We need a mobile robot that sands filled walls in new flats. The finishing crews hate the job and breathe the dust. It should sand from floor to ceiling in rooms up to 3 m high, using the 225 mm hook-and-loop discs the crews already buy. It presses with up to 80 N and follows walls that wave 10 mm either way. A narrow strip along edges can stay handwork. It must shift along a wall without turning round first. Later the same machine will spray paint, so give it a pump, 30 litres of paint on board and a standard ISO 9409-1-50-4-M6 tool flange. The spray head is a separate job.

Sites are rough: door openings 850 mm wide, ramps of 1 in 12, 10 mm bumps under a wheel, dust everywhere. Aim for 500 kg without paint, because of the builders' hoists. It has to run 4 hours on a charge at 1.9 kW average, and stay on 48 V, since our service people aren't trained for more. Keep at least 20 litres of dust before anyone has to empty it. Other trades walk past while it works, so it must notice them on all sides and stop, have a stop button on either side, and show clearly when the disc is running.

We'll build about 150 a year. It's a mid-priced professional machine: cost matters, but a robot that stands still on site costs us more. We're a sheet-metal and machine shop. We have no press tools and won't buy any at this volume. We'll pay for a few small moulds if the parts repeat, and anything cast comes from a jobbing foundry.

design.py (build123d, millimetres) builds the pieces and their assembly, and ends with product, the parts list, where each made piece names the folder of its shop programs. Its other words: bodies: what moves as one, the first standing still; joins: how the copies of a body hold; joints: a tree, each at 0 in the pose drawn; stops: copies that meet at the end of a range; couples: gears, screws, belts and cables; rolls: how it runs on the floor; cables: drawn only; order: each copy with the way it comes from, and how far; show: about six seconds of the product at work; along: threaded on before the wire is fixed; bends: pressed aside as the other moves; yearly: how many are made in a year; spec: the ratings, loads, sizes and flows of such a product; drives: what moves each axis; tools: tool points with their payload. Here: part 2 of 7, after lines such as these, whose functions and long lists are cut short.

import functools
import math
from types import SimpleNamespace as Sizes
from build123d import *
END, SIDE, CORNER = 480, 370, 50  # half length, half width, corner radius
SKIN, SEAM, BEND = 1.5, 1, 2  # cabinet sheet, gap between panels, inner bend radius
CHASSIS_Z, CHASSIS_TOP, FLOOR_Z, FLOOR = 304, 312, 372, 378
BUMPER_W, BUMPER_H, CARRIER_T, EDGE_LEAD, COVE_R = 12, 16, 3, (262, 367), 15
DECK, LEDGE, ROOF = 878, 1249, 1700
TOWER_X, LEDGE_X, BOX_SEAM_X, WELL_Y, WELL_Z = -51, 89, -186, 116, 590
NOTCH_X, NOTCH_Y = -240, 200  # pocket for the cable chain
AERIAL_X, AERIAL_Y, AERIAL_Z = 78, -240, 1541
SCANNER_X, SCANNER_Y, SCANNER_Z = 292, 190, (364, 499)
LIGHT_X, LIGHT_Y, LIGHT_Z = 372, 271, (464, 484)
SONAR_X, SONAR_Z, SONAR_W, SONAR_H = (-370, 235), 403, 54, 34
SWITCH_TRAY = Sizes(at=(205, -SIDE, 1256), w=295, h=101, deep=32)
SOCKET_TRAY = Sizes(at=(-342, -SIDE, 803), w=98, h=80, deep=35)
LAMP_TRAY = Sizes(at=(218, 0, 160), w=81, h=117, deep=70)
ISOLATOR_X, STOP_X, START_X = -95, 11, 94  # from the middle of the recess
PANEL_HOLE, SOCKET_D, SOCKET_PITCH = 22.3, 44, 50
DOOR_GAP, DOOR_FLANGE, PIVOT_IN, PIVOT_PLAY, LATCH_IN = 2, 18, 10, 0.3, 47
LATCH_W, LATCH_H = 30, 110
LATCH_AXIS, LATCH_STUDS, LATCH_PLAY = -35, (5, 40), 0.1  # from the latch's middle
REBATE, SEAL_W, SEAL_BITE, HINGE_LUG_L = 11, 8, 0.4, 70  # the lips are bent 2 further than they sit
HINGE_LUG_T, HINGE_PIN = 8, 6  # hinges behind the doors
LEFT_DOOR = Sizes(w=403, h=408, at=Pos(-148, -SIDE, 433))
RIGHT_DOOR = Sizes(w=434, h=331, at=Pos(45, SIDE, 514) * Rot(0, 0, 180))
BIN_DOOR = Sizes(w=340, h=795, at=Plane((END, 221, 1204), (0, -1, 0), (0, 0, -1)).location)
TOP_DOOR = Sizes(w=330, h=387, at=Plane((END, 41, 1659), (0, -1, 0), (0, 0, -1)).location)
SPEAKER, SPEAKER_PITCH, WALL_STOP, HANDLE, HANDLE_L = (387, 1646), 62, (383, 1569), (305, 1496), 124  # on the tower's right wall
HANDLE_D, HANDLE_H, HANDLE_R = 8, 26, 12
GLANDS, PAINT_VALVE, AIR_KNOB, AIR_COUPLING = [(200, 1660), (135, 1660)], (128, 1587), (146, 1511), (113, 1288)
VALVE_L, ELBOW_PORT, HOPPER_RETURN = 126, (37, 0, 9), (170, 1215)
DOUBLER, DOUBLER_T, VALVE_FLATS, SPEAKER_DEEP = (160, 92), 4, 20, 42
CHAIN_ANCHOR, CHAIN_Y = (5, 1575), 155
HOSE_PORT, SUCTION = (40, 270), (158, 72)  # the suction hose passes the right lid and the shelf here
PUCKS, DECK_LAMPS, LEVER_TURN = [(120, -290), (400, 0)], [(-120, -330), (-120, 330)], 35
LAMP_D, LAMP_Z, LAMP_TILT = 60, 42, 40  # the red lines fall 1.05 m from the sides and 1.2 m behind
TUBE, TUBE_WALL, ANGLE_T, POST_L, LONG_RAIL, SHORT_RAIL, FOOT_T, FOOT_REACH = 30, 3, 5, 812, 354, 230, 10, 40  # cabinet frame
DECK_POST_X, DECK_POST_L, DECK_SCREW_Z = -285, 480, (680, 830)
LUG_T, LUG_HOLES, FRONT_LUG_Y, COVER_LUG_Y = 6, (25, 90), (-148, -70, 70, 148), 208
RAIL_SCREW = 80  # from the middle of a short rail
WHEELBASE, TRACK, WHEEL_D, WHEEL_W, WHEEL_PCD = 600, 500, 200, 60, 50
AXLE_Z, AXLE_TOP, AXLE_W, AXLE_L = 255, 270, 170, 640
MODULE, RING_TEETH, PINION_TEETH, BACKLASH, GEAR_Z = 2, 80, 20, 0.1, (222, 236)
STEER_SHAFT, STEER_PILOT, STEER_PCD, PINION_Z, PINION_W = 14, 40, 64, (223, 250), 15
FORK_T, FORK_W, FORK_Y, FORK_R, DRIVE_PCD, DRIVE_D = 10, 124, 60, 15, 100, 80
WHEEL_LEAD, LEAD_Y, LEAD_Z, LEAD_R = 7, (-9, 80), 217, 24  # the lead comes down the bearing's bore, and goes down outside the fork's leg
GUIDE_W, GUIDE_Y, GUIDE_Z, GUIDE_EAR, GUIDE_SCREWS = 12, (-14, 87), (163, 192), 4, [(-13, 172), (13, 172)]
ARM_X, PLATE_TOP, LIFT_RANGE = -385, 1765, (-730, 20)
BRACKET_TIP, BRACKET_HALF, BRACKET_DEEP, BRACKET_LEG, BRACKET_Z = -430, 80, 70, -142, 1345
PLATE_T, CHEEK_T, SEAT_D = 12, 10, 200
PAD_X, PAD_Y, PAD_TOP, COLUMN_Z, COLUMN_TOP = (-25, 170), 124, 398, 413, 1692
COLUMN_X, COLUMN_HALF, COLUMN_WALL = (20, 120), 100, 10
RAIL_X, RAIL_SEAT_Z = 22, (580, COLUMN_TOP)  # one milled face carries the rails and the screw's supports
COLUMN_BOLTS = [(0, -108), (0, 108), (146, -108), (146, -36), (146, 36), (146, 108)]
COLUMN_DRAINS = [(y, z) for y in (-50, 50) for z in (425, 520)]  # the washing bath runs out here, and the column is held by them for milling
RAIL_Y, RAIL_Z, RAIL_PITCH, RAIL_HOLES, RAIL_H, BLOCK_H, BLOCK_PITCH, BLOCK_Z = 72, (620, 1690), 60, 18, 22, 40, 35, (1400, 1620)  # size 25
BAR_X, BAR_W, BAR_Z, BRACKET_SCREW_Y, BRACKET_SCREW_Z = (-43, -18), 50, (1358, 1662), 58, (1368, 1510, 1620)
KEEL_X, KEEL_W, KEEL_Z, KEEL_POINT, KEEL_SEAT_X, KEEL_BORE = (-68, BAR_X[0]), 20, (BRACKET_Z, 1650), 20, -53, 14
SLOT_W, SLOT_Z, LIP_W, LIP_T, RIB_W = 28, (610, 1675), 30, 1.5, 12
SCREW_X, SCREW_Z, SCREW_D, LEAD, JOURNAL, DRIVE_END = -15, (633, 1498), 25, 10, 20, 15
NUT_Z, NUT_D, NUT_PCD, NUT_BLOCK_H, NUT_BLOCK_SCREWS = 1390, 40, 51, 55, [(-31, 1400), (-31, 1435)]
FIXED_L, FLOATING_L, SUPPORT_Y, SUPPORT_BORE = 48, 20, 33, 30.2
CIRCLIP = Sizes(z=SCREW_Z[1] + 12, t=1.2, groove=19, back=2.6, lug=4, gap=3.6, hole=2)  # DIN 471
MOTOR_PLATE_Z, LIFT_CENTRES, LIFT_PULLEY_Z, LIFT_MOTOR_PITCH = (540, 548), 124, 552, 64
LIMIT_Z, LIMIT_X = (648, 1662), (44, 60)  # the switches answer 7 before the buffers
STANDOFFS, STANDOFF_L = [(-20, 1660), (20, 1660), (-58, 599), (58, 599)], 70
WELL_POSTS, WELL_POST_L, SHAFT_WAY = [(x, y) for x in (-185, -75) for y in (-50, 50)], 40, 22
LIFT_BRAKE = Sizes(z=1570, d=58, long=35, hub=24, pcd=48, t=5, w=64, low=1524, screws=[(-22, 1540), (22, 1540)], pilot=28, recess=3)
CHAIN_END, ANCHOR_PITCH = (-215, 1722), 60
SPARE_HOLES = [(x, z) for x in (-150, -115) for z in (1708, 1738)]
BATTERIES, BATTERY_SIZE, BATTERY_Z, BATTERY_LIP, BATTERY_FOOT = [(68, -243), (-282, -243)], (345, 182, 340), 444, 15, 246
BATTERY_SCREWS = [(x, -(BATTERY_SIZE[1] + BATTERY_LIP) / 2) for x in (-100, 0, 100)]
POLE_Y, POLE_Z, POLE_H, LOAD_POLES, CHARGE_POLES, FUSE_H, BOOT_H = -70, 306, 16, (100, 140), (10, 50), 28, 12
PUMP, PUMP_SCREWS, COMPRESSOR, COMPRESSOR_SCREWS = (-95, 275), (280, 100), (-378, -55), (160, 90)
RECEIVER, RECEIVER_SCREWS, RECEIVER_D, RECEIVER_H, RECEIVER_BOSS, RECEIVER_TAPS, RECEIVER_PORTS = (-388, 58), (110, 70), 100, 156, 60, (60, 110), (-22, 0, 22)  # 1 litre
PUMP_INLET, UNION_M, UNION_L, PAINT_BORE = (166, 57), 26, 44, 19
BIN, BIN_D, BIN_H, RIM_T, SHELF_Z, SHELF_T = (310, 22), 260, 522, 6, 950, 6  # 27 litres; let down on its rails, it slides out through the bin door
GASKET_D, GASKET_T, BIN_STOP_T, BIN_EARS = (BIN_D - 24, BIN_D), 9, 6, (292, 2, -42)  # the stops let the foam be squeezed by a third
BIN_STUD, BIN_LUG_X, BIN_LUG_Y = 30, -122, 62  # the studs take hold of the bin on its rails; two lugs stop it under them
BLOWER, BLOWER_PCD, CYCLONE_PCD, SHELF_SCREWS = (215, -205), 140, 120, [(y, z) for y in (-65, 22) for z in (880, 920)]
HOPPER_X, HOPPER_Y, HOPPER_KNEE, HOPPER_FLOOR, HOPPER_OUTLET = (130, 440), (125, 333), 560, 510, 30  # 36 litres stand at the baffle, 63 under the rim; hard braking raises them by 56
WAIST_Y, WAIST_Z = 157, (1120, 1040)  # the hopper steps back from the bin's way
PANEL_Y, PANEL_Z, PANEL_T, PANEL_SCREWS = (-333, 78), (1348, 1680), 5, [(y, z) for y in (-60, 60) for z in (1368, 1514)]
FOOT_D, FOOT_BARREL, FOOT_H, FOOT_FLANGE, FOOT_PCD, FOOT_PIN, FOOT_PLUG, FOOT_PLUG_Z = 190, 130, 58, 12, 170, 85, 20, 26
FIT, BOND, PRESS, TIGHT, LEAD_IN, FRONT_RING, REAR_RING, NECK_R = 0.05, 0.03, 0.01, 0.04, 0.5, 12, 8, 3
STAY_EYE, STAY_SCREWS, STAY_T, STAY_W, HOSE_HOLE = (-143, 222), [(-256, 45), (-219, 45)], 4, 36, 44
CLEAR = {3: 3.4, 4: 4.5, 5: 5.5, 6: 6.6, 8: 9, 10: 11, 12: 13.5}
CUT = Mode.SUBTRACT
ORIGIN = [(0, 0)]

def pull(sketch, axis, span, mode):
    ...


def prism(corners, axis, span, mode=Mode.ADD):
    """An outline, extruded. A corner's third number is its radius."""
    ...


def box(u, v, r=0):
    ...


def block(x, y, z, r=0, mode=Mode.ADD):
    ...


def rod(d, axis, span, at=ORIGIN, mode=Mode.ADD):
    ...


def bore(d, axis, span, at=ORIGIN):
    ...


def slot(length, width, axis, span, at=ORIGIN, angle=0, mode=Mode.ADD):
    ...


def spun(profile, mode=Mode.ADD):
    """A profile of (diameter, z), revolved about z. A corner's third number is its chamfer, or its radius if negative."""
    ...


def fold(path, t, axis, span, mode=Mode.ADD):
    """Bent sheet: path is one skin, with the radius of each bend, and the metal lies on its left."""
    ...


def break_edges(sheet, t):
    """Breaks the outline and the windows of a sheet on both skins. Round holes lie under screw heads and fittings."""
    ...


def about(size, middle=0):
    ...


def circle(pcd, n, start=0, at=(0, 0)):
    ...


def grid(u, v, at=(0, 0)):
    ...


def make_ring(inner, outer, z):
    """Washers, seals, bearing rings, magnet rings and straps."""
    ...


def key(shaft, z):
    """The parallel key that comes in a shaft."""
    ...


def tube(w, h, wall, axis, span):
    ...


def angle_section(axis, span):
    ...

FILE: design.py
def make_cable_guide():
    """It lines the fork's slot, shuts the lead off from the tyre, and grips it in an eye; the ring gear is its roof."""
    leg, top, floor, inner, eye = FORK_Y + FORK_T, GEAR_Z[0] - 0.3, LEAD_Z - WHEEL_LEAD / 2, LEAD_Y[1] - WHEEL_LEAD / 2, (GUIDE_Z[0], GUIDE_Z[0] + 18)
    with BuildPart() as guide:
        prism([(GUIDE_Y[0] + 1, floor - 2.5), (leg, floor - 2.5, 14), (leg, GUIDE_Z[0]), (GUIDE_Y[1], GUIDE_Z[0]), (GUIDE_Y[1], top, LEAD_R + 6), (GUIDE_Y[0] + 1, top)],
            "x", about(GUIDE_W - 0.6))
        prism(box(about(38), eye, 4), "y", (leg, leg + GUIDE_EAR))
        prism([(LEAD_Y[0], top), (LEAD_Y[0], floor, 5), (inner, floor, LEAD_R - WHEEL_LEAD / 2), (inner, eye[1]), (GUIDE_Y[1], eye[1]), (GUIDE_Y[1], top)], "x", about(WHEEL_LEAD + 0.4), CUT)
        bore(WHEEL_LEAD - 0.2, "z", eye, [(0, LEAD_Y[1])])
        bore(CLEAR[4], "y", (leg, leg + GUIDE_EAR), GUIDE_SCREWS)
    return guide.part


def make_wheel_drive_case():
    """z runs along the axle toward the fork; z = 0 is the wheel's middle."""
    with BuildPart() as case:
        spun([(0, -10), (88, -10, 2), (88, FORK_Y - 12), (114, FORK_Y - 12), (114, FORK_Y), (DRIVE_D, FORK_Y), (DRIVE_D, 106, 4), (0, 106)])
        bore(50.4, "z", (-10, 10))
        bore(6, "z", (FORK_Y - 12, FORK_Y), circle(DRIVE_PCD, 6))
    return case.part


def make_wheel_drive_flange():
    with BuildPart() as flange:
        spun([(0, -28), (30, -28), (30, -23), (68, -23), (68, -10.3), (50, -10.3), (50, 9.7), (0, 9.7)])
        bore(6, "z", (-23, -10.3), circle(WHEEL_PCD, 6))
    return flange.part


def make_wheel_centre():
    half = WHEEL_W / 2
    with BuildPart() as centre:
        spun([(30, -half - 1), (80, -half - 1), (90, -half), (170, -half), (170, half), (154, half), (150, -23), (30, -23)])
        bore(CLEAR[6], "z", (-half - 1, -23), circle(WHEEL_PCD, 6))
    return centre.part


def make_tyre():
    half = WHEEL_W / 2
    with BuildPart() as tyre:
        spun([(170, -half), (WHEEL_D, -half, -6), (WHEEL_D, half, -6), (170, half)])
    return tyre.part


def make_steering_motor():
    with BuildPart() as motor:
        block(about(62), about(62), (0, 72), 6)
        rod(60, "x", (31, 80), [(0, 40)])
        prism(box(about(60), about(60, 40), 6), "x", (80, 175))
        rod(STEER_PILOT, "z", (-4, 0))
        bore(20.4, "z", (-4, 20))
        bore(5, "z", (0, 12), circle(STEER_PCD, 4, 45))
    return motor.part


def make_steering_shaft():
    low, seat = (z - AXLE_TOP for z in PINION_Z)
    with BuildPart() as shaft:
        spun([(0, low + 0.5), (STEER_SHAFT, low + 0.5), (STEER_SHAFT, seat), (20, seat), (20, 19.8), (0, 19.8)])
        key(STEER_SHAFT, (low + 4, seat - 4))
        bore(5, "z", (low, low + 14))
    return shaft.part


# ================================================================ lift
RAIL_SCREW_Z = [sum(RAIL_Z) / 2 + RAIL_PITCH * (k - (RAIL_HOLES - 1) / 2) for k in range(RAIL_HOLES)]
RAILS_Y = about(2 * RAIL_Y)
FIXED_SCREWS = grid(2 * SUPPORT_Y, 26, (0, SCREW_Z[0] - FIXED_L / 2))
FLOATING_SCREWS = [(y, SCREW_Z[1] + FLOATING_L / 2) for y in about(2 * SUPPORT_Y)]
LIFT_MOTOR_X = SCREW_X - LIFT_CENTRES
LIFT_MOTOR_SCREWS = grid(LIFT_MOTOR_PITCH, LIFT_MOTOR_PITCH, (LIFT_MOTOR_X, 0))
LIMIT_SCREWS = [(x, z) for z in LIMIT_Z for x in LIMIT_X]
KEELS_Y, COVER_X, WELL_FLOOR = about(2 * BRACKET_SCREW_Y), RAIL_X - STANDOFF_L - SKIN, MOTOR_PLATE_Z[1] + WELL_POST_L + SKIN
BRAKE_BOLTS = circle(LIFT_BRAKE.pcd, 3, 60, (SCREW_X, 0))
BLOCK_SCREWS = [p for z in BLOCK_Z for p in grid(BLOCK_PITCH, BLOCK_PITCH, (0, z))]
BRACKET_SCREWS = [(y, z) for y in about(2 * BRACKET_SCREW_Y) for z in BRACKET_SCREW_Z]
BACK_X, UNDER_PLATE = KEEL_X[0] - PLATE_T, PLATE_TOP - PLATE_T
FOOT_SCREWS, FOOT_PINS = circle(FOOT_PCD, 4, 45), circle(2 * FOOT_PIN, 2, 0)
CHAIN_SCREWS = [(x, CHAIN_END[1]) for x in about(ANCHOR_PITCH, CHAIN_END[0])]


def make_column_pad():
    with BuildPart() as pad:
        block(PAD_X, about(2 * PAD_Y), (FLOOR, PAD_TOP), 10)
        bore(12, "z", (FLOOR, PAD_TOP), COLUMN_BOLTS)
    return pad.part


def make_column_foot():
    with BuildPart() as foot:
        block(PAD_X, about(2 * PAD_Y), (PAD_TOP, COLUMN_Z), 10)
        bore(CLEAR[12], "z", (PAD_TOP, COLUMN_Z), COLUMN_BOLTS)
    return foot.part


def make_column():
    """About the tube's own axis, at the product's heights."""
    deep, middle = COLUMN_X[1] - COLUMN_X[0], sum(COLUMN_X) / 2
    with BuildPart() as column:
        tube(deep, 2 * COLUMN_HALF, COLUMN_WALL, "z", (COLUMN_Z, COLUMN_TOP))
        block((-deep, RAIL_X - middle), about(2 * COLUMN_HALF), RAIL_SEAT_Z, mode=CUT)
        bore(6, "x", (-deep, 0), [(y, z) for y in RAILS_Y for z in RAIL_SCREW_Z])
        bore(8, "x", (-deep, 0), FIXED_SCREWS + FLOATING_SCREWS)
        bore(5, "x", (-deep, 0), STANDOFFS)
        bore(6, "x", (-deep, 0), LIFT_BRAKE.screws)
        bore(CLEAR[6], "x", (-deep, deep), COLUMN_DRAINS)
        bore(6, "x", (0, deep), SHELF_SCREWS + PANEL_SCREWS)
        bore(4, "y", (-COLUMN_HALF, 0), [(x - middle, z) for x, z in LIMIT_SCREWS])
    return column.part


def make_motor_plate():
    with BuildPart() as plate:
        prism([(COLUMN_X[0], -60), (COLUMN_X[0], 60), (LIFT_MOTOR_X - 56, 60, 10), (LIFT_MOTOR_X - 56, -60, 10)], "z", MOTOR_PLATE_Z)
        slot(150, 76, "z", MOTOR_PLATE_Z, [(COLUMN_X[0], 0)], mode=CUT)  # belt and pulley come off through here
        slot(66, 60.4, "z", MOTOR_PLATE_Z, [(LIFT_MOTOR_X, 0)], mode=CUT)  # the motor slides to tension the belt
        slot(12.6, CLEAR[6], "z", MOTOR_PLATE_Z, LIFT_MOTOR_SCREWS, mode=CUT)
        block((LIFT_MOTOR_X - 56, LIFT_MOTOR_X), about(SHAFT_WAY), MOTOR_PLATE_Z, mode=CUT)  # the motor comes out to the front
        bore(5, "z", MOTOR_PLATE_Z, WELL_POSTS)
    return plate.part


def make_profile_rail():
    """x = 0 is its seat."""
    flank = [(0, 11.5), (-10, 11.5), (-12, 8.3), (-16, 8.3), (-18, 11.5), (-RAIL_H, 11.5)]
    with BuildPart() as rail:
        prism(flank + [(x, -y) for x, y in flank[::-1]], "z", RAIL_Z)
        bore(7, "x", (-RAIL_H, 0), [(0, z) for z in RAIL_SCREW_Z])
        bore(11, "x", (-RAIL_H, 9 - RAIL_H), [(0, z) for z in RAIL_SCREW_Z])
    return rail.part


def make_rail_block():
    flank = [(0, 11.6), (-10, 11.6), (-12, 8.45), (-16, 8.45), (-17.9, 11.6), (-RAIL_H - 0.2, 11.6)]
    with BuildPart() as carriage:
        block((-BLOCK_H, -5.5), about(48), about(58))
        block((2 - BLOCK_H, -5.5), about(46), about(84))
        prism(flank + [(x, -y) for x, y in flank[::-1]], "z", about(84), CUT)
        bore(6, "x", (-BLOCK_H, 9 - BLOCK_H), grid(BLOCK_PITCH, BLOCK_PITCH))
    return carriage.part


def make_carriage_bar():
    with BuildPart() as bar:
        block(BAR_X, about(BAR_W), BAR_Z)
        bore(CLEAR[6], "x", BAR_X, BLOCK_SCREWS)
        bore(11, "x", (BAR_X[0], BAR_X[0] + 7), BLOCK_SCREWS)
        bore(8, "x", (BAR_X[0], BAR_X[0] + 18), [(y, z) for y in about(2 * (RAIL_Y - BRACKET_SCREW_Y)) for z in BRACKET_SCREW_Z])  # both rows: one bar fits either side
        bore(CLEAR[8], "y", about(BAR_W), NUT_BLOCK_SCREWS)
    return bar.part


def make_keel():
    """It joins the bracket to a carriage bar; its points part the lips of the well cover."""
    (low, high), half = KEEL_Z, KEEL_W / 2
    with BuildPart() as keel:
        prism([(0, low, 2), (half, low + KEEL_POINT, 10), (half, high - KEEL_POINT, 10), (0, high, 2), (-half, high - KEEL_POINT, 10), (-half, low + KEEL_POINT, 10)], "x", KEEL_X)
        for d, x in ((CLEAR[8], KEEL_X), (KEEL_BORE, (KEEL_X[0], KEEL_SEAT_X))):
            bore(d, "x", x, [(0, z) for z in BRACKET_SCREW_Z])
    return keel.part


def make_nut_block():
    half, z = RAIL_Y - BAR_W / 2, (NUT_Z, NUT_Z + NUT_BLOCK_H)
    with BuildPart() as holder:
        block(about(60, SCREW_X), (-half, half), z)
        bore(NUT_D + FIT, "z", z, [(SCREW_X, 0)])
        bore(6, "z", (NUT_Z, NUT_Z + 18), circle(NUT_PCD, 4, 45, (SCREW_X, 0)))
        for y in ((-half, 20 - half), (half - 20, half)):
            bore(8, "y", y, NUT_BLOCK_SCREWS)
    return holder.part


def make_ball_screw():
    with BuildPart() as screw:
        rod(SCREW_D, "z", SCREW_Z)
        rod(JOURNAL, "z", (LIFT_PULLEY_Z + 28, LIFT_BRAKE.z))
        add(make_ring(CIRCLIP.groove, SCREW_D, (CIRCLIP.z, CIRCLIP.z + CIRCLIP.t + 0.1)), mode=CUT)
        for z in (LIFT_PULLEY_Z, LIFT_BRAKE.z):
            rod(DRIVE_END, "z", (z, z + 28))
            key(DRIVE_END, (z + 2, z + 24))
    return screw.part


def make_brake_bracket():
    b = LIFT_BRAKE
    with BuildPart() as bracket:
        fold([(RAIL_X, b.low), (RAIL_X, b.z, 2 * b.t), (SCREW_X - 30, b.z)], b.t, "y", about(b.w))
        bore(b.pilot + 2, "z", (b.z - b.t, b.z), [(SCREW_X, 0)])
        bore(4, "z", (b.z - b.t, b.z), BRAKE_BOLTS)
        bore(CLEAR[6], "x", (RAIL_X - b.t, RAIL_X), b.screws)
    return bracket.part


def make_brake_pilot():
    """Pressed into the floating support's bore, it centres the brake on the screw; the bracket takes only the torque."""
    b, seat, inner = LIFT_BRAKE, SCREW_Z[1] + FLOATING_L, LIFT_BRAKE.hub + 1
    top = b.z + b.recess - 0.5
    with BuildPart() as pilot:
        spun([(inner, seat - 6), (SUPPORT_BORE + TIGHT, seat - 6, 0.5), (SUPPORT_BORE + TIGHT, seat), (36, seat), (36, seat + 4), (b.pilot - FIT, seat + 4),
            (b.pilot - FIT, top, 0.5), (inner, top)])
    return pilot.part


def make_screw_brake():
    """It holds the screw itself, so the lift stays up without its belt."""
    z = (LIFT_BRAKE.z, LIFT_BRAKE.z + LIFT_BRAKE.long)
    with BuildPart() as brake:
        rod(LIFT_BRAKE.d, "z", z, [(SCREW_X, 0)])
        bore(LIFT_BRAKE.hub + 0.6, "z", z, [(SCREW_X, 0)])
        bore(LIFT_BRAKE.pilot, "z", (z[0], z[0] + LIFT_BRAKE.recess), [(SCREW_X, 0)])
        bore(CLEAR[4], "z", z, BRAKE_BOLTS)
    return brake.part


def make_brake_hub():
    with BuildPart() as hub:
        add(make_ring(DRIVE_END - PRESS, LIFT_BRAKE.hub, (0, 28)))
        block((0, DRIVE_END / 2 + 2.2), about(5), (0, 28), mode=CUT)
    return hub.part


def make_circlip():
    c, inner = CIRCLIP, CIRCLIP.groove / 2
    lugs = about(c.gap + c.lug)
    with BuildPart() as ring:
        with BuildSketch() as flat:
            with Locations((0, 0.2 * c.back)):
                Circle(inner + 0.8 * c.back)
            with Locations(*[(x, -0.6 * inner) for x in lugs]):
                Rectangle(c.lug, inner + c.lug, align=(Align.CENTER, Align.MAX))
            Circle(inner + c.lug, mode=Mode.INTERSECT)
            Circle(inner, mode=CUT)
            Rectangle(c.gap, inner + 2 * c.lug, align=(Align.CENTER, Align.MAX), mode=CUT)
            fillet(flat.vertices(), 0.15 * c.back)
        extrude(amount=c.t)
        bore(c.hole, "z", (0, c.t), [(x, -math.sqrt((inner + c.lug - c.hole) ** 2 - x ** 2)) for x in lugs])
    return ring.part


def make_ball_nut():
    with BuildPart() as nut:
        rod(62, "z", (-12, 0))
        block(about(48), about(62), (-12, 0), mode=Mode.INTERSECT)
        rod(NUT_D, "z", (0, 73))
        bore(SCREW_D + 0.2, "z", (-12, 73))
        bore(CLEAR[6], "z", (-12, 0), circle(NUT_PCD, 4, 45))
    return nut.part


def make_screw_support(long, holes):
    """The screw's axis is z; the foot looks to +x."""
    foot = RAIL_X - SCREW_X
    with BuildPart() as support:
        prism([(foot, -44), (foot, 44), (0, 44), (0, 25), (-24, 25, 6), (-24, -25, 6), (0, -25), (0, -44)], "z", about(long))
        bore(SUPPORT_BORE, "z", about(long))
        bore(CLEAR[8], "x", (0, foot), holes)
    return support.part


def make_lift_motor():
    with BuildPart() as motor:
        block(about(80), about(80), (-158, 0), 8)
        rod(60, "z", (0, 3))
        bore(20.4, "z", (-20, 3))
        bore(6, "z", (-14, 0), grid(LIFT_MOTOR_PITCH, LIFT_MOTOR_PITCH))
    return motor.part


def make_motor_shaft(d, seat):
    """A keyed shaft, whose pulley sits on a shoulder at z = seat."""
    with BuildPart() as shaft:
        spun([(0, -19.8), (20, -19.8), (20, seat), (d, seat), (d, seat + 28), (0, seat + 28)])
        key(d, (seat + 2, seat + 24))
    return shaft.part


def make_limit_switch():
    with BuildPart() as switch:
        block((-10, LIMIT_X[1] + 8), (-12, 0), about(18))
        block((-10, 12), (0, 2), about(18))  # its face stands 2 from the passing block
        bore(CLEAR[4], "y", (-12, 0), [(x, 0) for x in LIMIT_X])
    return switch.part


def make_bracket_back(brushed=True):
    x = (BACK_X, KEEL_X[0])
    with BuildPart() as plate:
        prism(box(about(2 * BRACKET_HALF), (BRACKET_Z, UNDER_PLATE)), "x", x)
        bore(KEEL_BORE + 1, "x", x, BRACKET_SCREWS)
        if brushed:
            break_edges(plate, PLATE_T)
    return plate.part


def make_bracket_cheek(brushed=True):
    low = PLATE_TOP - BRACKET_DEEP
    with BuildPart() as cheek:
        prism([(BACK_X, UNDER_PLATE), (BRACKET_TIP, UNDER_PLATE), (BRACKET_TIP, low, 20), (BRACKET_LEG, low, 55), (BRACKET_LEG, BRACKET_Z, 30), (BACK_X, BRACKET_Z)],
            "y", about(CHEEK_T))
        bore(4, "y", about(CHEEK_T), CHAIN_SCREWS + SPARE_HOLES)
        if brushed:
            break_edges(cheek, CHEEK_T)
    return cheek.part


def make_bracket_nose():
    with BuildPart() as nose:
        prism(box(about(2 * (BRACKET_HALF - CHEEK_T)), (PLATE_TOP - 50, UNDER_PLATE)), "x", (BRACKET_TIP, BRACKET_TIP + CHEEK_T))
    return nose.part


def make_bracket_top(brushed=True):
    """About the arm's first axis."""
    z = (-PLATE_T, 0)
    with BuildPart() as plate:
        block((0, KEEL_X[0] - ARM_X), about(2 * BRACKET_HALF), z)
        rod(SEAT_D, "z", z)
        bore(8, "z", z, FOOT_SCREWS)
        bore(8, "z", (-8, 0), FOOT_PINS)
        bore(6, "z", z, [(x - ARM_X, y) for x, y in STAY_SCREWS])
        if brushed:
            break_edges(plate, PLATE_T)
    return plate.part


def make_chain_anchor(reach):
    """End link of the cable chain; z = 0 is the wall that it is screwed to."""
    with BuildPart() as anchor:
        block(about(ANCHOR_PITCH + 14), about(24), (0, 4))
        block(about(18), about(24), (4, reach - 22))
        block(about(46), about(24), about(46, reach), 2)
        block(about(40), about(24), about(40, reach), mode=CUT)
        bore(CLEAR[4], "z", (0, 4), [(x, 0) for x in about(ANCHOR_PITCH)])
    return anchor.part


# ================================================================ cabinet
DECK_EDGE, LEDGE_EDGE, ROOF_EDGE = DECK - SKIN, LEDGE - SKIN, ROOF - SKIN
LEFT_SKIN, RIGHT_SKIN, TOWER_SKIN = (-SIDE, SKIN - SIDE), (SIDE - SKIN, SIDE), (WELL_Y - SKIN, WELL_Y)
FRONT_SKIN = (-END, SKIN - END)
EDGE_R = 5  # the tower's front edge
rail_at = lambda x, y, z, turn: Pos(x, y, z) * Rot(0, 0, turn) * Rot(0, 180, 0)  # the angle's heel, with one leg hanging down
ROOF_RAILS = [rail_at(TOWER_X + SKIN, -240, ROOF_EDGE, -90), rail_at(END - SKIN, -135, ROOF_EDGE, 90), rail_at(300, SKIN - SIDE, ROOF_EDGE, 0)]
LEDGE_RAILS = [rail_at(LEDGE_X + SKIN, 245, LEDGE_EDGE, -90), rail_at(END - SKIN, 203, LEDGE_EDGE, 90)]
BIN_RAILS = [rail_at(350, BIN[1] + 90 * side, FLOOR + TUBE, 90 + 90 * side) for side in (-1, 1)]
AERIAL_SCREWS = [(y, ROOF_EDGE - TUBE / 2) for y in (-340, -280)]
ANCHOR_SCREWS = [(x, CHAIN_ANCHOR[1]) for x in about(ANCHOR_PITCH, CHAIN_ANCHOR[0])]
WALL_SCREWS = grid(SPEAKER_PITCH, SPEAKER_PITCH, SPEAKER) + ANCHOR_SCREWS
HANDLE_SCREWS = [(x, HANDLE[1]) for x in about(HANDLE_L, HANDLE[0])]
WALL_FITTINGS = [WALL_STOP, PAINT_VALVE, AIR_KNOB, AIR_COUPLING]


def rail_screws(rails):
    return [tuple((rail * Pos(x, TUBE / 2)).position)[:2] for rail in rails for x in about(2 * RAIL_SCREW)]


def lug_holes(ys):
    return [(y, FLOOR + z) for y in ys for z in LUG_HOLES]


def door_opening(door):
    with Locations(door.at * Pos(door.w / 2, 0, door.h / 2)):
        Box(door.w + 2 * DOOR_GAP, 4 * SKIN, door.h + 2 * DOOR_GAP, mode=CUT)


def light_slot(sx, sy):
    block(sorted((sx * LIGHT_X, sx * END)), sorted((sy * LIGHT_Y, sy * SIDE)), LIGHT_Z, mode=CUT)


def window(x, z, w, h, skin):
    block(about(w, x), skin, about(h, z), mode=CUT)


def make_shell(brushed=True):
    """Left side, rear, ledge and tower in one sheet."""
    left, start = (END, -SIDE, CORNER), (TOWER_X + EDGE_R + 3, -SIDE)
    ledge = [left, (END, SIDE, CORNER), (LEDGE_X, SIDE)]
    with BuildPart() as shell:
        fold([(BOX_SEAM_X, -SIDE), *ledge], SKIN, "z", (FLOOR, DECK_EDGE))
        fold([start, *ledge], SKIN, "z", (DECK_EDGE, LEDGE_EDGE))
        fold([start, left, (END, WELL_Y - CORNER - 3)], SKIN, "z", (LEDGE_EDGE, LEDGE + SEAM))
        fold([start, left, (END, WELL_Y, CORNER), (TOWER_X, WELL_Y)], SKIN, "z", (LEDGE + SEAM, ROOF_EDGE))
        fold([(TOWER_X, -WELL_Y), (TOWER_X, -SIDE, EDGE_R), start], SKIN, "z", (DECK + SEAM, ROOF_EDGE))
        block((TOWER_X, AERIAL_X + SEAM), (-SIDE, AERIAL_Y + SEAM), (AERIAL_Z - SEAM, ROOF), mode=CUT)
        block((SCANNER_X - SEAM, END), (-SIDE, SEAM - SCANNER_Y), (FLOOR, SCANNER_Z[1] + SEAM), mode=CUT)
        for door in (LEFT_DOOR, BIN_DOOR, TOP_DOOR):
            door_opening(door)
        light_slot(1, 1)
        window(*SWITCH_TRAY.at[::2], SWITCH_TRAY.w, SWITCH_TRAY.h, LEFT_SKIN)
        window(SONAR_X[1], SONAR_Z, SONAR_W, SONAR_H, LEFT_SKIN)
        window(-SONAR_X[0], SONAR_Z, SONAR_W, SONAR_H, RIGHT_SKIN)
        bore(PANEL_HOLE, "y", TOWER_SKIN, WALL_FITTINGS)
        bore(32.2, "y", TOWER_SKIN, GLANDS)
        bore(56, "y", TOWER_SKIN, [SPEAKER])
        bore(CLEAR[4], "y", TOWER_SKIN, HANDLE_SCREWS + WALL_SCREWS)
        if brushed:
            break_edges(shell, SKIN)
    return shell.part


def make_ledge_wall(brushed=True):
    with BuildPart() as wall:
        fold([(LEDGE_X, SIDE - SKIN), (LEDGE_X, WELL_Y, BEND), (TOWER_X, WELL_Y)], SKIN, "z", (WELL_Z, LEDGE_EDGE))
        block((TOWER_X, LEDGE_X - 8), TOWER_SKIN, (LEDGE_EDGE, LEDGE + SEAM))
        if brushed:
            break_edges(wall, SKIN)
    return wall.part


def make_step_lid(brushed=True):
    with BuildPart() as lid:
        block((BOX_SEAM_X, TOWER_X + EDGE_R), (-SIDE, -WELL_Y), (DECK_EDGE, DECK))
        bore(CLEAR[8], "z", (DECK_EDGE, DECK), DECK_LAMPS[:1])
        if brushed:
            break_edges(lid, SKIN)
    return lid.part


def make_step_cove():
    """The blend from the deck into the tower's front."""
    y = (EDGE_R - SIDE, -WELL_Y)
    with BuildPart() as cove:
        prism(box((TOWER_X - COVE_R, TOWER_X), (DECK, DECK + COVE_R)), "y", y)
        bore(2 * COVE_R - 1, "y", y, [(TOWER_X - COVE_R, DECK + COVE_R)])
    return cove.part


def make_roof(brushed=True):
    z = (ROOF_EDGE, ROOF)
    with BuildPart() as roof:
        prism([(TOWER_X, -SIDE, EDGE_R), (END, -SIDE, CORNER), (END, WELL_Y, CORNER), (TOWER_X, WELL_Y)], "z", z)
        bore(PANEL_HOLE, "z", z, PUCKS)
        bore(CLEAR[5], "z", z, rail_screws(ROOF_RAILS))
        if brushed:
            break_edges(roof, SKIN)
    return roof.part


def make_ledge_rim(brushed=True):
    z, near = (LEDGE_EDGE, LEDGE), WELL_Y - 34
    with BuildPart() as rim:
        prism([(LEDGE_X, near), (END, near), (END, SIDE, CORNER), (LEDGE_X, SIDE)], "z", z)
        block((0, END + 0.5), (0, WELL_Y + 0.5), z, CORNER + 0.5, CUT)
        block((HOPPER_X[0] + 8, HOPPER_X[1] - 8), (HOPPER_Y[0] + 18, HOPPER_Y[1] - 8), z, 8, CUT)
        bore(CLEAR[5], "z", z, rail_screws(LEDGE_RAILS))
        if brushed:
            break_edges(rim, SKIN)
    return rim.part


def make_aerial_cover():
    with BuildPart() as cover:
        fold([(TOWER_X, AERIAL_Y), (TOWER_X, -SIDE, EDGE_R), (AERIAL_X, -SIDE)], SKIN, "z", (AERIAL_Z, ROOF_EDGE))
        bore(CLEAR[5], "x", (TOWER_X, TOWER_X + SKIN), AERIAL_SCREWS)
    return cover.part


def make_scanner_cover():
    with BuildPart() as cover:
        fold([(SCANNER_X, -SIDE), (END, -SIDE, CORNER), (END, -SCANNER_Y)], SKIN, "z", SCANNER_Z)
        light_slot(1, -1)
        bore(CLEAR[5], "x", (END - SKIN, END), lug_holes([-COVER_LUG_Y]))
    return cover.part


def make_left_box(brushed=True):
    with BuildPart() as wall:
        fold([(-END, -WELL_Y), (-END, -SIDE, CORNER), (BOX_SEAM_X - SEAM, -SIDE)], SKIN, "z", (FLOOR, DECK_EDGE))
        light_slot(-1, -1)
        window(*SOCKET_TRAY.at[::2], SOCKET_TRAY.w, SOCKET_TRAY.h, LEFT_SKIN)
        window(SONAR_X[0], SONAR_Z, SONAR_W, SONAR_H, LEFT_SKIN)
        bore(CLEAR[5], "x", FRONT_SKIN, lug_holes(FRONT_LUG_Y[:1]))
        if brushed:
            break_edges(wall, SKIN)
    return wall.part


def make_left_well_wall():
    y = (-WELL_Y - SKIN, -WELL_Y)
    with BuildPart() as wall:
        block((SKIN - END, TOWER_X - SEAM), y, (WELL_Z, DECK_EDGE))
        bore(CLEAR[5], "y", y, [(DECK_POST_X, z) for z in DECK_SCREW_Z])
    return wall.part


def make_left_lid(brushed=True):
    with BuildPart() as lid:
        prism([(-END, -WELL_Y), (-END, -SIDE, CORNER), (BOX_SEAM_X - SEAM, -SIDE), (BOX_SEAM_X - SEAM, -WELL_Y)], "z", (DECK_EDGE, DECK))
        if brushed:
            break_edges(lid, SKIN)
    return lid.part


def make_right_box(brushed=True):
    with BuildPart() as wall:
        fold([(LEDGE_X - SEAM, SIDE), (-END, SIDE, CORNER), (-END, WELL_Y)], SKIN, "z", (FLOOR, DECK_EDGE))
        block((-END, SEAM - SCANNER_X), (SCANNER_Y - SEAM, SIDE), (FLOOR, SCANNER_Z[1] + SEAM), mode=CUT)
        door_opening(RIGHT_DOOR)
        window(-SONAR_X[1], SONAR_Z, SONAR_W, SONAR_H, RIGHT_SKIN)
        bore(CLEAR[5], "x", FRONT_SKIN, lug_holes(FRONT_LUG_Y[-1:]))
        if brushed:
            break_edges(wall, SKIN)
    return wall.part


NOTCH = [(NOTCH_X, WELL_Y, BEND + SKIN), (NOTCH_X, NOTCH_Y, BEND), (LEDGE_X - SEAM, NOTCH_Y)]


def make_right_well_wall():
    with BuildPart() as wall:
        fold([(SKIN - END, WELL_Y), *NOTCH], SKIN, "z", (WELL_Z, DECK_EDGE))
        bore(CLEAR[5], "y", (WELL_Y, WELL_Y + SKIN), [(DECK_POST_X, z) for z in DECK_SCREW_Z])
    return wall.part


def make_right_lid(brushed=True):
    with BuildPart() as lid:
        prism([(LEDGE_X - SEAM, SIDE), (-END, SIDE, CORNER), (-END, WELL_Y), *NOTCH], "z", (DECK_EDGE, DECK))
        bore(CLEAR[8], "z", (DECK_EDGE, DECK), DECK_LAMPS[1:])
        bore(HOSE_HOLE, "z", (DECK_EDGE, DECK), [HOSE_PORT])
        if brushed:
            break_edges(lid, SKIN)
    return lid.part


def make_notch_floor():
    with BuildPart() as floor:
        block((NOTCH_X - 6, LEDGE_X - SEAM), (WELL_Y + SEAM, NOTCH_Y + 6), (WELL_Z - SKIN, WELL_Z))
    return floor.part


def make_well_cover():
    """The back of the well. The bracket's keels run in its two slots, which rubber lips keep shut"""
    x = (COVER_X, COVER_X + SKIN)
    with BuildPart() as cover:
        prism(box(about(2 * WELL_Y - 4), (WELL_Z, ROOF_EDGE - SEAM)), "x", x)
        for y in KEELS_Y:
            prism(box(about(SLOT_W, y), SLOT_Z, 5), "x", x, CUT)
        bore(CLEAR[5], "x", x, STANDOFFS)
    return cover.part


def make_cover_rib():
    """It stiffens the edge of a slot, and carries a lip."""
    with BuildPart() as rib:
        tube(RIB_W, RIB_W, SKIN, "z", (WELL_Z, ROOF_EDGE - SEAM))
    return rib.part


def make_slot_lip():
    """A strip, slit along its middle. Where the keel stands, its two lips are pressed aside; their fold is left off"""
    (low, high), aside, edge = KEEL_Z, KEEL_W / 2, 0.1
    half = [(edge, SLOT_Z[0]), (edge, low), (aside, low + KEEL_POINT), (aside, high - KEEL_POINT), (edge, high), (edge, SLOT_Z[1])]
    with BuildPart() as lip:
        block(about(LIP_T), about(2 * LIP_W), (SLOT_Z[0] - 5, SLOT_Z[1] + 5))
        prism(half + [(-y, z) for y, z in half[::-1]], "x", about(LIP_T), CUT)
    return lip.part


def make_well_floor(brushed=True):
    """Floor and front of the well. It comes off by itself, for the lift's belt and motor."""
    with BuildPart() as floor:
        fold([(COVER_X + SKIN, WELL_FLOOR), (-END, WELL_FLOOR, BEND + SKIN), (-END, FLOOR)], SKIN, "y", about(2 * WELL_Y - 4))
        bore(CLEAR[5], "z", (WELL_FLOOR - SKIN, WELL_FLOOR), WELL_POSTS)
        bore(CLEAR[5], "x", FRONT_SKIN, lug_holes(FRONT_LUG_Y[1:3]))
        if brushed:
            break_edges(floor, SKIN)
    return floor.part


def pan(tray):
    """A recess behind a panel whose outer face is y = 0; its corners are welded."""
    floor, r = tray.deep + SKIN, BEND + SKIN
    for axis, half, other in (("z", tray.w / 2, tray.h / 2), ("x", tray.h / 2, tray.w / 2)):
        path = [(half + SKIN, SKIN), (half + SKIN, floor, r), (-half - SKIN, floor, r), (-half - SKIN, SKIN)]
        fold(path if axis == "z" else [(c[1], c[0], *c[2:]) for c in path[::-1]], SKIN, axis, about(2 * (other - BEND - 0.5)))


def make_switch_tray():
    with BuildPart() as tray:
        pan(SWITCH_TRAY)
        bore(PANEL_HOLE, "y", (0, 2 * SWITCH_TRAY.deep), [(x, 0) for x in (ISOLATOR_X, STOP_X, START_X)])
    return tray.part


def make_socket_tray():
    with BuildPart() as tray:
        pan(SOCKET_TRAY)
        bore(SOCKET_D + 0.5, "y", (0, 2 * SOCKET_TRAY.deep))
        bore(CLEAR[4], "y", (0, 2 * SOCKET_TRAY.deep), grid(SOCKET_PITCH, SOCKET_PITCH))
    return tray.part

def make_lamp_tray():
    with BuildPart() as tray:
        pan(LAMP_TRAY)
        bore(CLEAR[8], "z", (0, LAMP_TRAY.h), [(0, LAMP_TRAY.deep / 2)])
    return tray.part


def make_door(door, brushed=True):
    """The origin is a corner of the outer face, on the hinge side; +y looks into the cabinet."""
    r = BEND + SKIN
    with BuildPart() as leaf:
        fold([(DOOR_FLANGE, door.h), (0, door.h, r), (0, 0, r), (DOOR_FLANGE, 0)], SKIN, "x", (0, door.w))
        bore(HINGE_PIN + PIVOT_PLAY, "z", (0, door.h), [(PIVOT_IN, PIVOT_IN)])
        bore(16.5, "y", (0, SKIN), [(door.w - LATCH_IN, door.h / 2 + LATCH_AXIS)])
        bore(CLEAR[4], "y", (0, SKIN), [(door.w - LATCH_IN, door.h / 2 + z) for z in LATCH_STUDS])
        if door is BIN_DOOR:
            window(*LAMP_TRAY.at[::2], LAMP_TRAY.w, LAMP_TRAY.h, (0, SKIN))
        if brushed:
            break_edges(leaf, SKIN)
    return leaf.part


def make_hinge_lug():
    """About the hinge pin; its long side is welded to the wall."""
    reach = PIVOT_IN - SKIN
    with BuildPart() as lug:
        prism([(-16, -reach), (HINGE_LUG_L, -reach), (HINGE_LUG_L, 0), (12, reach), (-16, reach, 6)], "z", about(HINGE_LUG_T))
        bore(HINGE_PIN, "z", about(HINGE_LUG_T))
    return lug.part


def make_door_stop(door):
    """The rebate on the latch's side: it carries the seal, and the tongue draws the door against it"""
    with BuildPart() as stop:
        fold([(door.w + 14, SKIN), (door.w + 14, REBATE, BEND + SKIN), (door.w - 10, REBATE)], SKIN, "z", (3, door.h - 3))
    return stop.part


def make_door_seal(door):
    """Its lips bear on the door's two flanges and, from the rebate, on its back"""
    w, seat, tip = door.w, REBATE - SKIN, SKIN - SEAL_BITE
    lip = [(SKIN, -SEAL_W), (SKIN + 2, -SEAL_W), (SKIN + 2, -3.5), (seat, SEAL_BITE - 1.4), (seat, SEAL_BITE), (SKIN, -2.5)]
    with BuildPart() as seal:
        prism([(w + 8, seat), (w - 4, seat), (w - 4, seat - 2), (w - 2, seat - 2), (w - 9, tip), (w - 7, tip), (w, seat - 2), (w + 8, seat - 2)], "z", (3, door.h - 3))
        for edge, inward in ((0, 1), (door.h, -1)):
            prism([(y, edge + inward * z) for y, z in lip], "x", (PIVOT_IN + HINGE_LUG_L, w + 1))
            block((w + 0.2, w + 8), (SKIN, seat), sorted((edge - inward * SEAL_W, edge + inward * 5)))  # bonded corner
    return seal.part


def make_hinge_seal(door):
    """The hinge's edge swings inward, so this lip rides on the door and shuts against the back of the wall"""
    with BuildPart() as seal:
        prism([(6, SKIN), (6, 2 * SKIN), (-6.5, 2 * SKIN - SEAL_BITE), (-6.5, SKIN - SEAL_BITE), (-DOOR_GAP, SKIN)], "z", about(door.h - 2 * (BEND + SKIN), door.h / 2))
    return seal.part


def make_latch_body():
    with BuildPart() as body:
        slot(LATCH_H, LATCH_W, "y", (-5, 0), angle=90)
        chamfer(body.faces().sort_by(Axis.Y)[0].edges(), 2)
        slot(LATCH_H - 18, LATCH_W - 14, "y", (-5, -3.5), angle=90, mode=CUT)  # the folding handle is left in its recess
        rod(16, "y", (0, REBATE + LATCH_PLAY), [(0, LATCH_AXIS)])
        rod(4, "y", (0, 8), [(0, z) for z in LATCH_STUDS])
        bore(10.2, "y", (-2, REBATE + LATCH_PLAY), [(0, LATCH_AXIS)])
    return body.part


def make_latch_tongue():
    reach, face = LATCH_IN + 12, REBATE + LATCH_PLAY
    with BuildPart() as tongue:
        slot(reach + 9, 18, "y", (face, face + 3), [((reach - 9) / 2, 0)])
        bearing = tongue.faces().sort_by(Axis.Y)[0]
        chamfer(bearing.edges(), 4, 1.5, reference=bearing)  # this ramp draws the door onto its seal
        rod(10, "y", (-1.8, face + 7))
    return tongue.part


def make_frame_post():
    with BuildPart() as post:
        tube(TUBE, TUBE, TUBE_WALL, "z", (0, POST_L))
    return post.part


def make_post_foot():
    with BuildPart() as foot:
        prism([(-TUBE / 2, -TUBE / 2), (TUBE / 2, -TUBE / 2), (TUBE / 2, FOOT_REACH + 14, 6), (-TUBE / 2, FOOT_REACH + 14, 6)], "z", (0, FOOT_T))
        bore(8, "z", (0, FOOT_T), [(0, FOOT_REACH)])
        bore(8.5, "z", (0, FOOT_T))
    return foot.part


def make_long_rail():
    with BuildPart() as rail:
        tube(TUBE, TUBE, TUBE_WALL, "x", about(LONG_RAIL))
    return rail.part


def make_short_rail():
    with BuildPart() as rail:
        angle_section("x", about(SHORT_RAIL))
        bore(5, "z", (0, ANGLE_T), [(x, TUBE / 2) for x in about(2 * RAIL_SCREW)])
        bore(5, "y", (0, ANGLE_T), [(y - ROOF_RAILS[0].position.Y, TUBE / 2) for y, _ in AERIAL_SCREWS])
    return rail.part


def make_handle(tapped=True):
    half = HANDLE_L / 2
    with BuildPart() as handle:
        with BuildLine() as path:
            FilletPolyline((-half, 0), (-half, HANDLE_H), (half, HANDLE_H), (half, 0), radius=HANDLE_R)
        with BuildSketch(Plane.XZ):
            with Locations((-half, 0)):
                Circle(HANDLE_D / 2)
        sweep(path=path.line)
        if tapped:
            bore(4, "y", (0, 10), [(x, 0) for x in about(HANDLE_L)])
    return handle.part


# ---------------------------------------------------------------- fittings: z = 0 is the panel's outer face
def make_corner_light(left_hand=False):
    with BuildPart() as light:
        inner = [(END - SKIN, SIDE - SKIN, CORNER - SKIN)]
        fold([(END + 0.5, LIGHT_Y + 0.3), (END + 0.5, SIDE + 0.5, CORNER + 0.5), (LIGHT_X + 0.3, SIDE + 0.5)], SKIN + 0.5, "z", (LIGHT_Z[0] + 0.3, LIGHT_Z[1] - 0.3))
        fold([(END - SKIN, LIGHT_Y - 4), *inner, (LIGHT_X - 4, SIDE - SKIN)], 6, "z", (LIGHT_Z[0] - 5, LIGHT_Z[1] + 5))
        if left_hand:
            mirror(about=Plane.XZ, mode=Mode.REPLACE)
    return light.part


def make_range_sensor():
    with BuildPart() as sensor:
        block(about(SONAR_W - 0.6), about(SONAR_H - 0.6), (-SKIN, -0.5))
        block(about(SONAR_W + 8), about(SONAR_H + 8), (-18, -SKIN))
        block(about(4, 14), about(16), (-1.5, 0), mode=CUT)  # indicator, in a flat window
    return sensor.part


def make_fitting(profile, passage=0):
    """A round fitting with an M22 barrel behind the panel."""
    with BuildPart() as fitting:
        spun([(0, -14), (22, -14), (22, 0), *profile, (0, profile[-1][1])])
        if passage:
            bore(passage, "z", (-14, profile[-1][1]))
    return fitting.part


def make_stop_button():
    return make_fitting([(29, 0), (29, 9), (22, 9), (22, 16), (40, 18), (40, 29, -5), (20, 30)])


def make_start_button():
    return make_fitting([(26, 0), (26, 3, 1), (19, 3), (19, 2), (15, 2), (15, 4)])


def make_aerial():
    return make_fitting([(84, 0), (84, 16, -4), (40, 16)])


def make_air_knob():
    return make_fitting([(26, 0), (26, 6), (30, 6), (30, 28, 2), (12, 28)])


def make_air_coupling():
    """Its flat elbow lies between wall and column, with the port toward the rear; its nut is outside."""
    port = -SKIN - 6
    with BuildPart() as coupling:
        block((-30, 14), about(28), about(12, port), 4)
        spun([(0, -SKIN), (22, -SKIN), (22, 8), (18, 8), (18, 14), (20, 14), (20, 34), (14, 34), (14, 40), (0, 40)])
        bore(8, "z", (port - 4, 40))
        bore(6, "x", (-30, 0), [(0, port)])
    return coupling.part


def make_paint_valve():
    with BuildPart() as valve:
        add(make_fitting([(34, 0), (34, 8), (26, 8), (26, 82), (30, 82), (30, VALVE_L - 14), (18, VALVE_L - 14), (18, VALVE_L)], 10))
        bore(16, "z", (-14, 0))
        for side in (-1, 1):
            block(sorted((side * VALVE_FLATS / 2, side * 12)), about(24), (-14, 0), mode=CUT)
        rod(8, "y", (-22, -12), [(0, 98)])
        block((-8, 120), (-25, -22), about(14, 98))
    return valve.part


def make_valve_doubler():
    """It spreads the valve's load over the wall, and its hole keeps the valve from turning"""
    z = (-SKIN - DOUBLER_T, -SKIN)
    with BuildPart() as doubler:
        block(about(DOUBLER[0]), about(DOUBLER[1]), z, 20)
        with BuildSketch(Plane.XY.offset(z[0])) as hole:
            RectangleRounded(VALVE_FLATS + 0.3, PANEL_HOLE, 6, rotation=LEVER_TURN)
        pull(hole, "z", z, CUT)
    return doubler.part


def make_hose_elbow():
    """Its stem goes in at z = 0, and its port swivels."""
    with BuildPart() as elbow:
        block((-7, 12), about(20), (0, 18), 3)
        rod(16, "z", (-12, 0))
        rod(16, "x", (12, ELBOW_PORT[0]), [ELBOW_PORT[1:]])
        bore(9, "z", (-12, 14))
        bore(8, "x", (0, ELBOW_PORT[0]), [ELBOW_PORT[1:]])
    return elbow.part


def make_isolator():
    with BuildPart() as isolator:
        add(make_fitting([(30, 0), (30, 7)]))
        block(about(64), about(64), (0, 7), 5)
    return isolator.part


def make_isolator_knob():
    with BuildPart() as knob:
        rod(48, "z", (7, 14))
        slot(50, 12, "z", (14, 30))
    return knob.part


def make_contact_block(size, deep):
    """With the ring that draws it against the back of the panel; z = 0 is that face, and +z points away from it."""
    with BuildPart() as contacts:
        rod(29, "z", (0, 14))
        block(about(size), about(size), (14, deep), 3)
        bore(22, "z", (0, 14))
    return contacts.part


def make_grommet(hole, inner, wall):
    with BuildPart() as grommet:
        spun([(inner, -wall - 3.5), (hole + 2, -wall - 3.5), (hole + 2, -wall), (hole, -wall), (hole, 0), (hole + 10, 0), (hole + 8, 7), (inner, 7)])
    return grommet.part


def make_gland():
    with BuildPart() as gland:
        with BuildSketch():
            RegularPolygon(18, 6, major_radius=False)
        extrude(amount=22)
        spun([(0, -9), (32, -9), (32, 0), (35, 0), (35, 35, -8), (0, 35)])
        bore(18, "z", (-9, 35))
    return gland.part


def make_speaker():
    with BuildPart() as speaker:
        block(about(76), about(76), (0, 4), 6)
        rod(55, "z", (-24, 0))
        block(about(40), about(34), (-SPEAKER_DEEP, -24), 3)  # amplifier and message player
        spun([(50, 4), (56, 4), (54, 6), (52, 6)])
        bore(3, "z", (2, 4), ORIGIN + circle(16, 6) + circle(32, 12))
        bore(CLEAR[4], "z", (0, 4), grid(SPEAKER_PITCH, SPEAKER_PITCH))
    return speaker.part


def make_charge_socket():
    with BuildPart() as inlet:
        block(about(64), about(64), (0, 4), 6)
        spun([(0, -35), (SOCKET_D, -35), (SOCKET_D, 0), (56, 0), (56, 16), (60, 16), (60, 28, 3), (0, 28)])
        block(about(40), about(8), (28, 32))
        bore(CLEAR[4], "z", (0, 4), grid(SOCKET_PITCH, SOCKET_PITCH))
    return inlet.part


def make_line_lamp():
    """About its pivot; it shines along +z."""
    with BuildPart() as lamp:
        spun([(0, -32), (LAMP_D, -32, -24), (LAMP_D, 28, -10), (0, 28)])
        rod(14, "x", about(LAMP_D + 2))
        slot(36, 14, "z", (24, 28), mode=CUT)
    return lamp.part


def make_lamp_lens():
    with BuildPart() as lens:
        slot(36, 14, "z", (24, 29))
    return lens.part


def make_lamp_yoke():
    half = LAMP_D / 2 + 1
    with BuildPart() as yoke:
        fold([(half, LAMP_Z + 9), (half, 2, 3), (-half, 2, 3), (-half, LAMP_Z + 9)], 2, "y", about(18))
        for x in ((-half - 6, -half), (half, half + 6)):
            rod(10, "x", x, [(0, LAMP_Z)])  # clamp screws
        rod(8, "z", (-12, 0))
    return yoke.part


# ================================================================ equipment in the cabinet
def make_battery_tray():
    half, deep, t = BATTERY_FOOT / 2, BATTERY_SIZE[1] / 2, 6
    with BuildPart() as tray:
        fold([(half, FLOOR), (half, BATTERY_Z, 2 * t), (-half, BATTERY_Z, 2 * t), (-half, FLOOR)], t, "y", (-deep - BATTERY_LIP, deep - 10))
        bore(6, "z", (BATTERY_Z - t, BATTERY_Z), BATTERY_SCREWS)
        block(about(160), about(110, -10), (BATTERY_Z - t, BATTERY_Z), 20, CUT)
    return tray.part


def footed(pitch):
    """The mounting plate of a bought machine."""
    block(about(pitch[0] + 16), about(pitch[1] + 16), (0, 6), 4)
    bore(CLEAR[6], "z", (0, 6), grid(*pitch))


def make_battery():
    x, y, high = BATTERY_SIZE
    poles = [(at, POLE_Y) for at in LOAD_POLES + CHARGE_POLES]
    with BuildPart() as battery:
        block(about(x), about(y), (0, high), 8)
        block(about(BATTERY_FOOT), (-y / 2 - BATTERY_LIP, 0), (0, 6), 4)
        bore(CLEAR[6], "z", (0, 6), BATTERY_SCREWS)
        block(about(x), (-y / 2, POLE_Y + 22), (POLE_Z - POLE_H, high), mode=CUT)  # the poles stand in a step behind the door
        rod(18, "z", (POLE_Z - POLE_H, POLE_Z), poles)
        bore(8, "z", (POLE_Z - 14, POLE_Z), poles)
    return battery.part


def make_pole_cover(high):
    """A cable lug on its bolt, in a boot that reaches down over the pole; the tall one holds a fuse as well."""
    with BuildPart() as cover:
        spun([(0, -12), (8, -12), (8, 0), (19, 0), (19, 0.5 - POLE_H), (32, 0.5 - POLE_H), (32, high, -6), (0, high)])
    return cover.part


def make_pump():
    with BuildPart() as pump:
        footed(PUMP_SCREWS)
        rod(115, "x", (-125, 30), [(0, 110)])
        block((30, 105), about(110), (6, 185), 12)
        block((-100, 30), about(60), (6, 60))
        rod(44, "z", (30, 150), [(122, 0)])
        rod(26, "y", (-60, 0), [(122, 127)])  # relief and prime valve
        rod(22, "z", (150, 175), [(122, 0)])  # pressure sensor
        rod(UNION_M, "x", (122, PUMP_INLET[0]), [(0, PUMP_INLET[1])])
        bore(PAINT_BORE, "x", (122, PUMP_INLET[0]), [(0, PUMP_INLET[1])])
    return pump.part


def make_compressor():
    with BuildPart() as compressor:
        footed(COMPRESSOR_SCREWS)
        rod(76, "x", about(140), [(0, 42)])
        block((20, 68), about(56), (60, 135), 8)
        block((-66, 0), about(46), (70, 120), 4)  # proportional valve
    return compressor.part


def make_receiver():
    taps = [(0, z) for z in RECEIVER_TAPS]
    with BuildPart() as receiver:
        footed(RECEIVER_SCREWS)
        spun([(0, 6), (RECEIVER_D, 6, -15), (RECEIVER_D, RECEIVER_H, -15), (0, RECEIVER_H)])
        rod(22, "x", (0, RECEIVER_BOSS), taps)
        bore(12, "x", (RECEIVER_BOSS - 14, RECEIVER_BOSS), taps)
        rod(12, "z", (RECEIVER_H, RECEIVER_H + 8), [(x, 0) for x in RECEIVER_PORTS])  # push-in fittings
        rod(14, "x", (-RECEIVER_BOSS - 8, 0), [(0, 24)])  # drain cock
    return receiver.part


def make_air_fitting(d, long):
    """Pressure switch and safety valve."""
    with BuildPart() as fitting:
        with BuildSketch():
            RegularPolygon(9.5, 6, major_radius=False)
        extrude(amount=8)
        spun([(0, -10), (12, -10), (12, 8), (d, 8), (d, long, 2), (0, long)])
    return fitting.part


def make_bin_wall():
    with BuildPart() as wall:
        spun([(BIN_D - 2 * SKIN, SKIN), (BIN_D, SKIN), (BIN_D, BIN_H), (BIN_D - 2 * SKIN, BIN_H)])
        block((0, BIN_D), about(0.2), (0, BIN_H), mode=CUT)  # welded seam
    return wall.part


def make_bin_floor():
    """Its tongue leads in between two lugs, and its shoulders stop on them."""
    stop, gap = BIN_LUG_X + 0.5, BIN_LUG_Y - 12.5
    half = [(-100, BIN_LUG_Y + 12), (stop, BIN_LUG_Y + 12, 3), (stop, gap), (stop - LUG_T, gap, 3), (stop - 16, gap - 10, 3)]
    with BuildPart() as floor:
        rod(BIN_D, "z", (0, SKIN))
        prism(half + [(c[0], -c[1], *c[2:]) for c in half[::-1]], "z", (0, SKIN))
    return floor.part


def make_bin_rim():
    z = (BIN_H, BIN_H + RIM_T)
    with BuildPart() as rim:
        rod(BIN_D, "z", z)
        slot(BIN_EARS[0] + 22, 22, "z", z, angle=BIN_EARS[2])
        bore(GASKET_D[0], "z", z)
        bore(6, "z", z, circle(*BIN_EARS))
    return rim.part


def make_bin_stop():
    return make_ring(CLEAR[6], 20, (-BIN_STOP_T, 0))


def make_star_knob():
    with BuildPart() as knob:
        spun([(0, -BIN_STUD), (6, -BIN_STUD, 1), (6, 0), (12, 0), (12, 10), (32, 10), (32, 21, -4), (0, 21)])
        bore(10, "z", (0, 21), circle(36, 7))
    return knob.part


def make_bin_gasket():
    with BuildPart() as gasket:
        rod(GASKET_D[1], "z", (-GASKET_T, 0))
        bore(GASKET_D[0], "z", (-GASKET_T, 0))
    return gasket.part


def make_shelf():
    z, wall = (SHELF_Z, SHELF_Z + SHELF_T), COLUMN_X[1]
    with BuildPart() as shelf:
        fold([(wall + 24, z[1]), (wall, z[1], 2 * SHELF_T), (wall, 865)], SHELF_T, "y", (-85, 42))
        prism([(wall + 16, -290, 10), (292, -290, 10), (292, -150), (447, -100, 20), (447, 80, 20), (375, WAIST_Y - 4, 20), (wall + 16, WAIST_Y - 4, 10)], "z", z)
        bore(CLEAR[6], "z", z, circle(*BIN_EARS, BIN))
        bore(70, "z", z, [BIN])
        slot(64, 44, "z", z, [(SUCTION[0] - 10, SUCTION[1])], mode=CUT)
        bore(6, "z", z, circle(CYCLONE_PCD, 4, 45, BIN) + circle(BLOWER_PCD, 4, 45, BLOWER))
        bore(CLEAR[6], "x", (wall, wall + SHELF_T), SHELF_SCREWS)
    return shelf.part
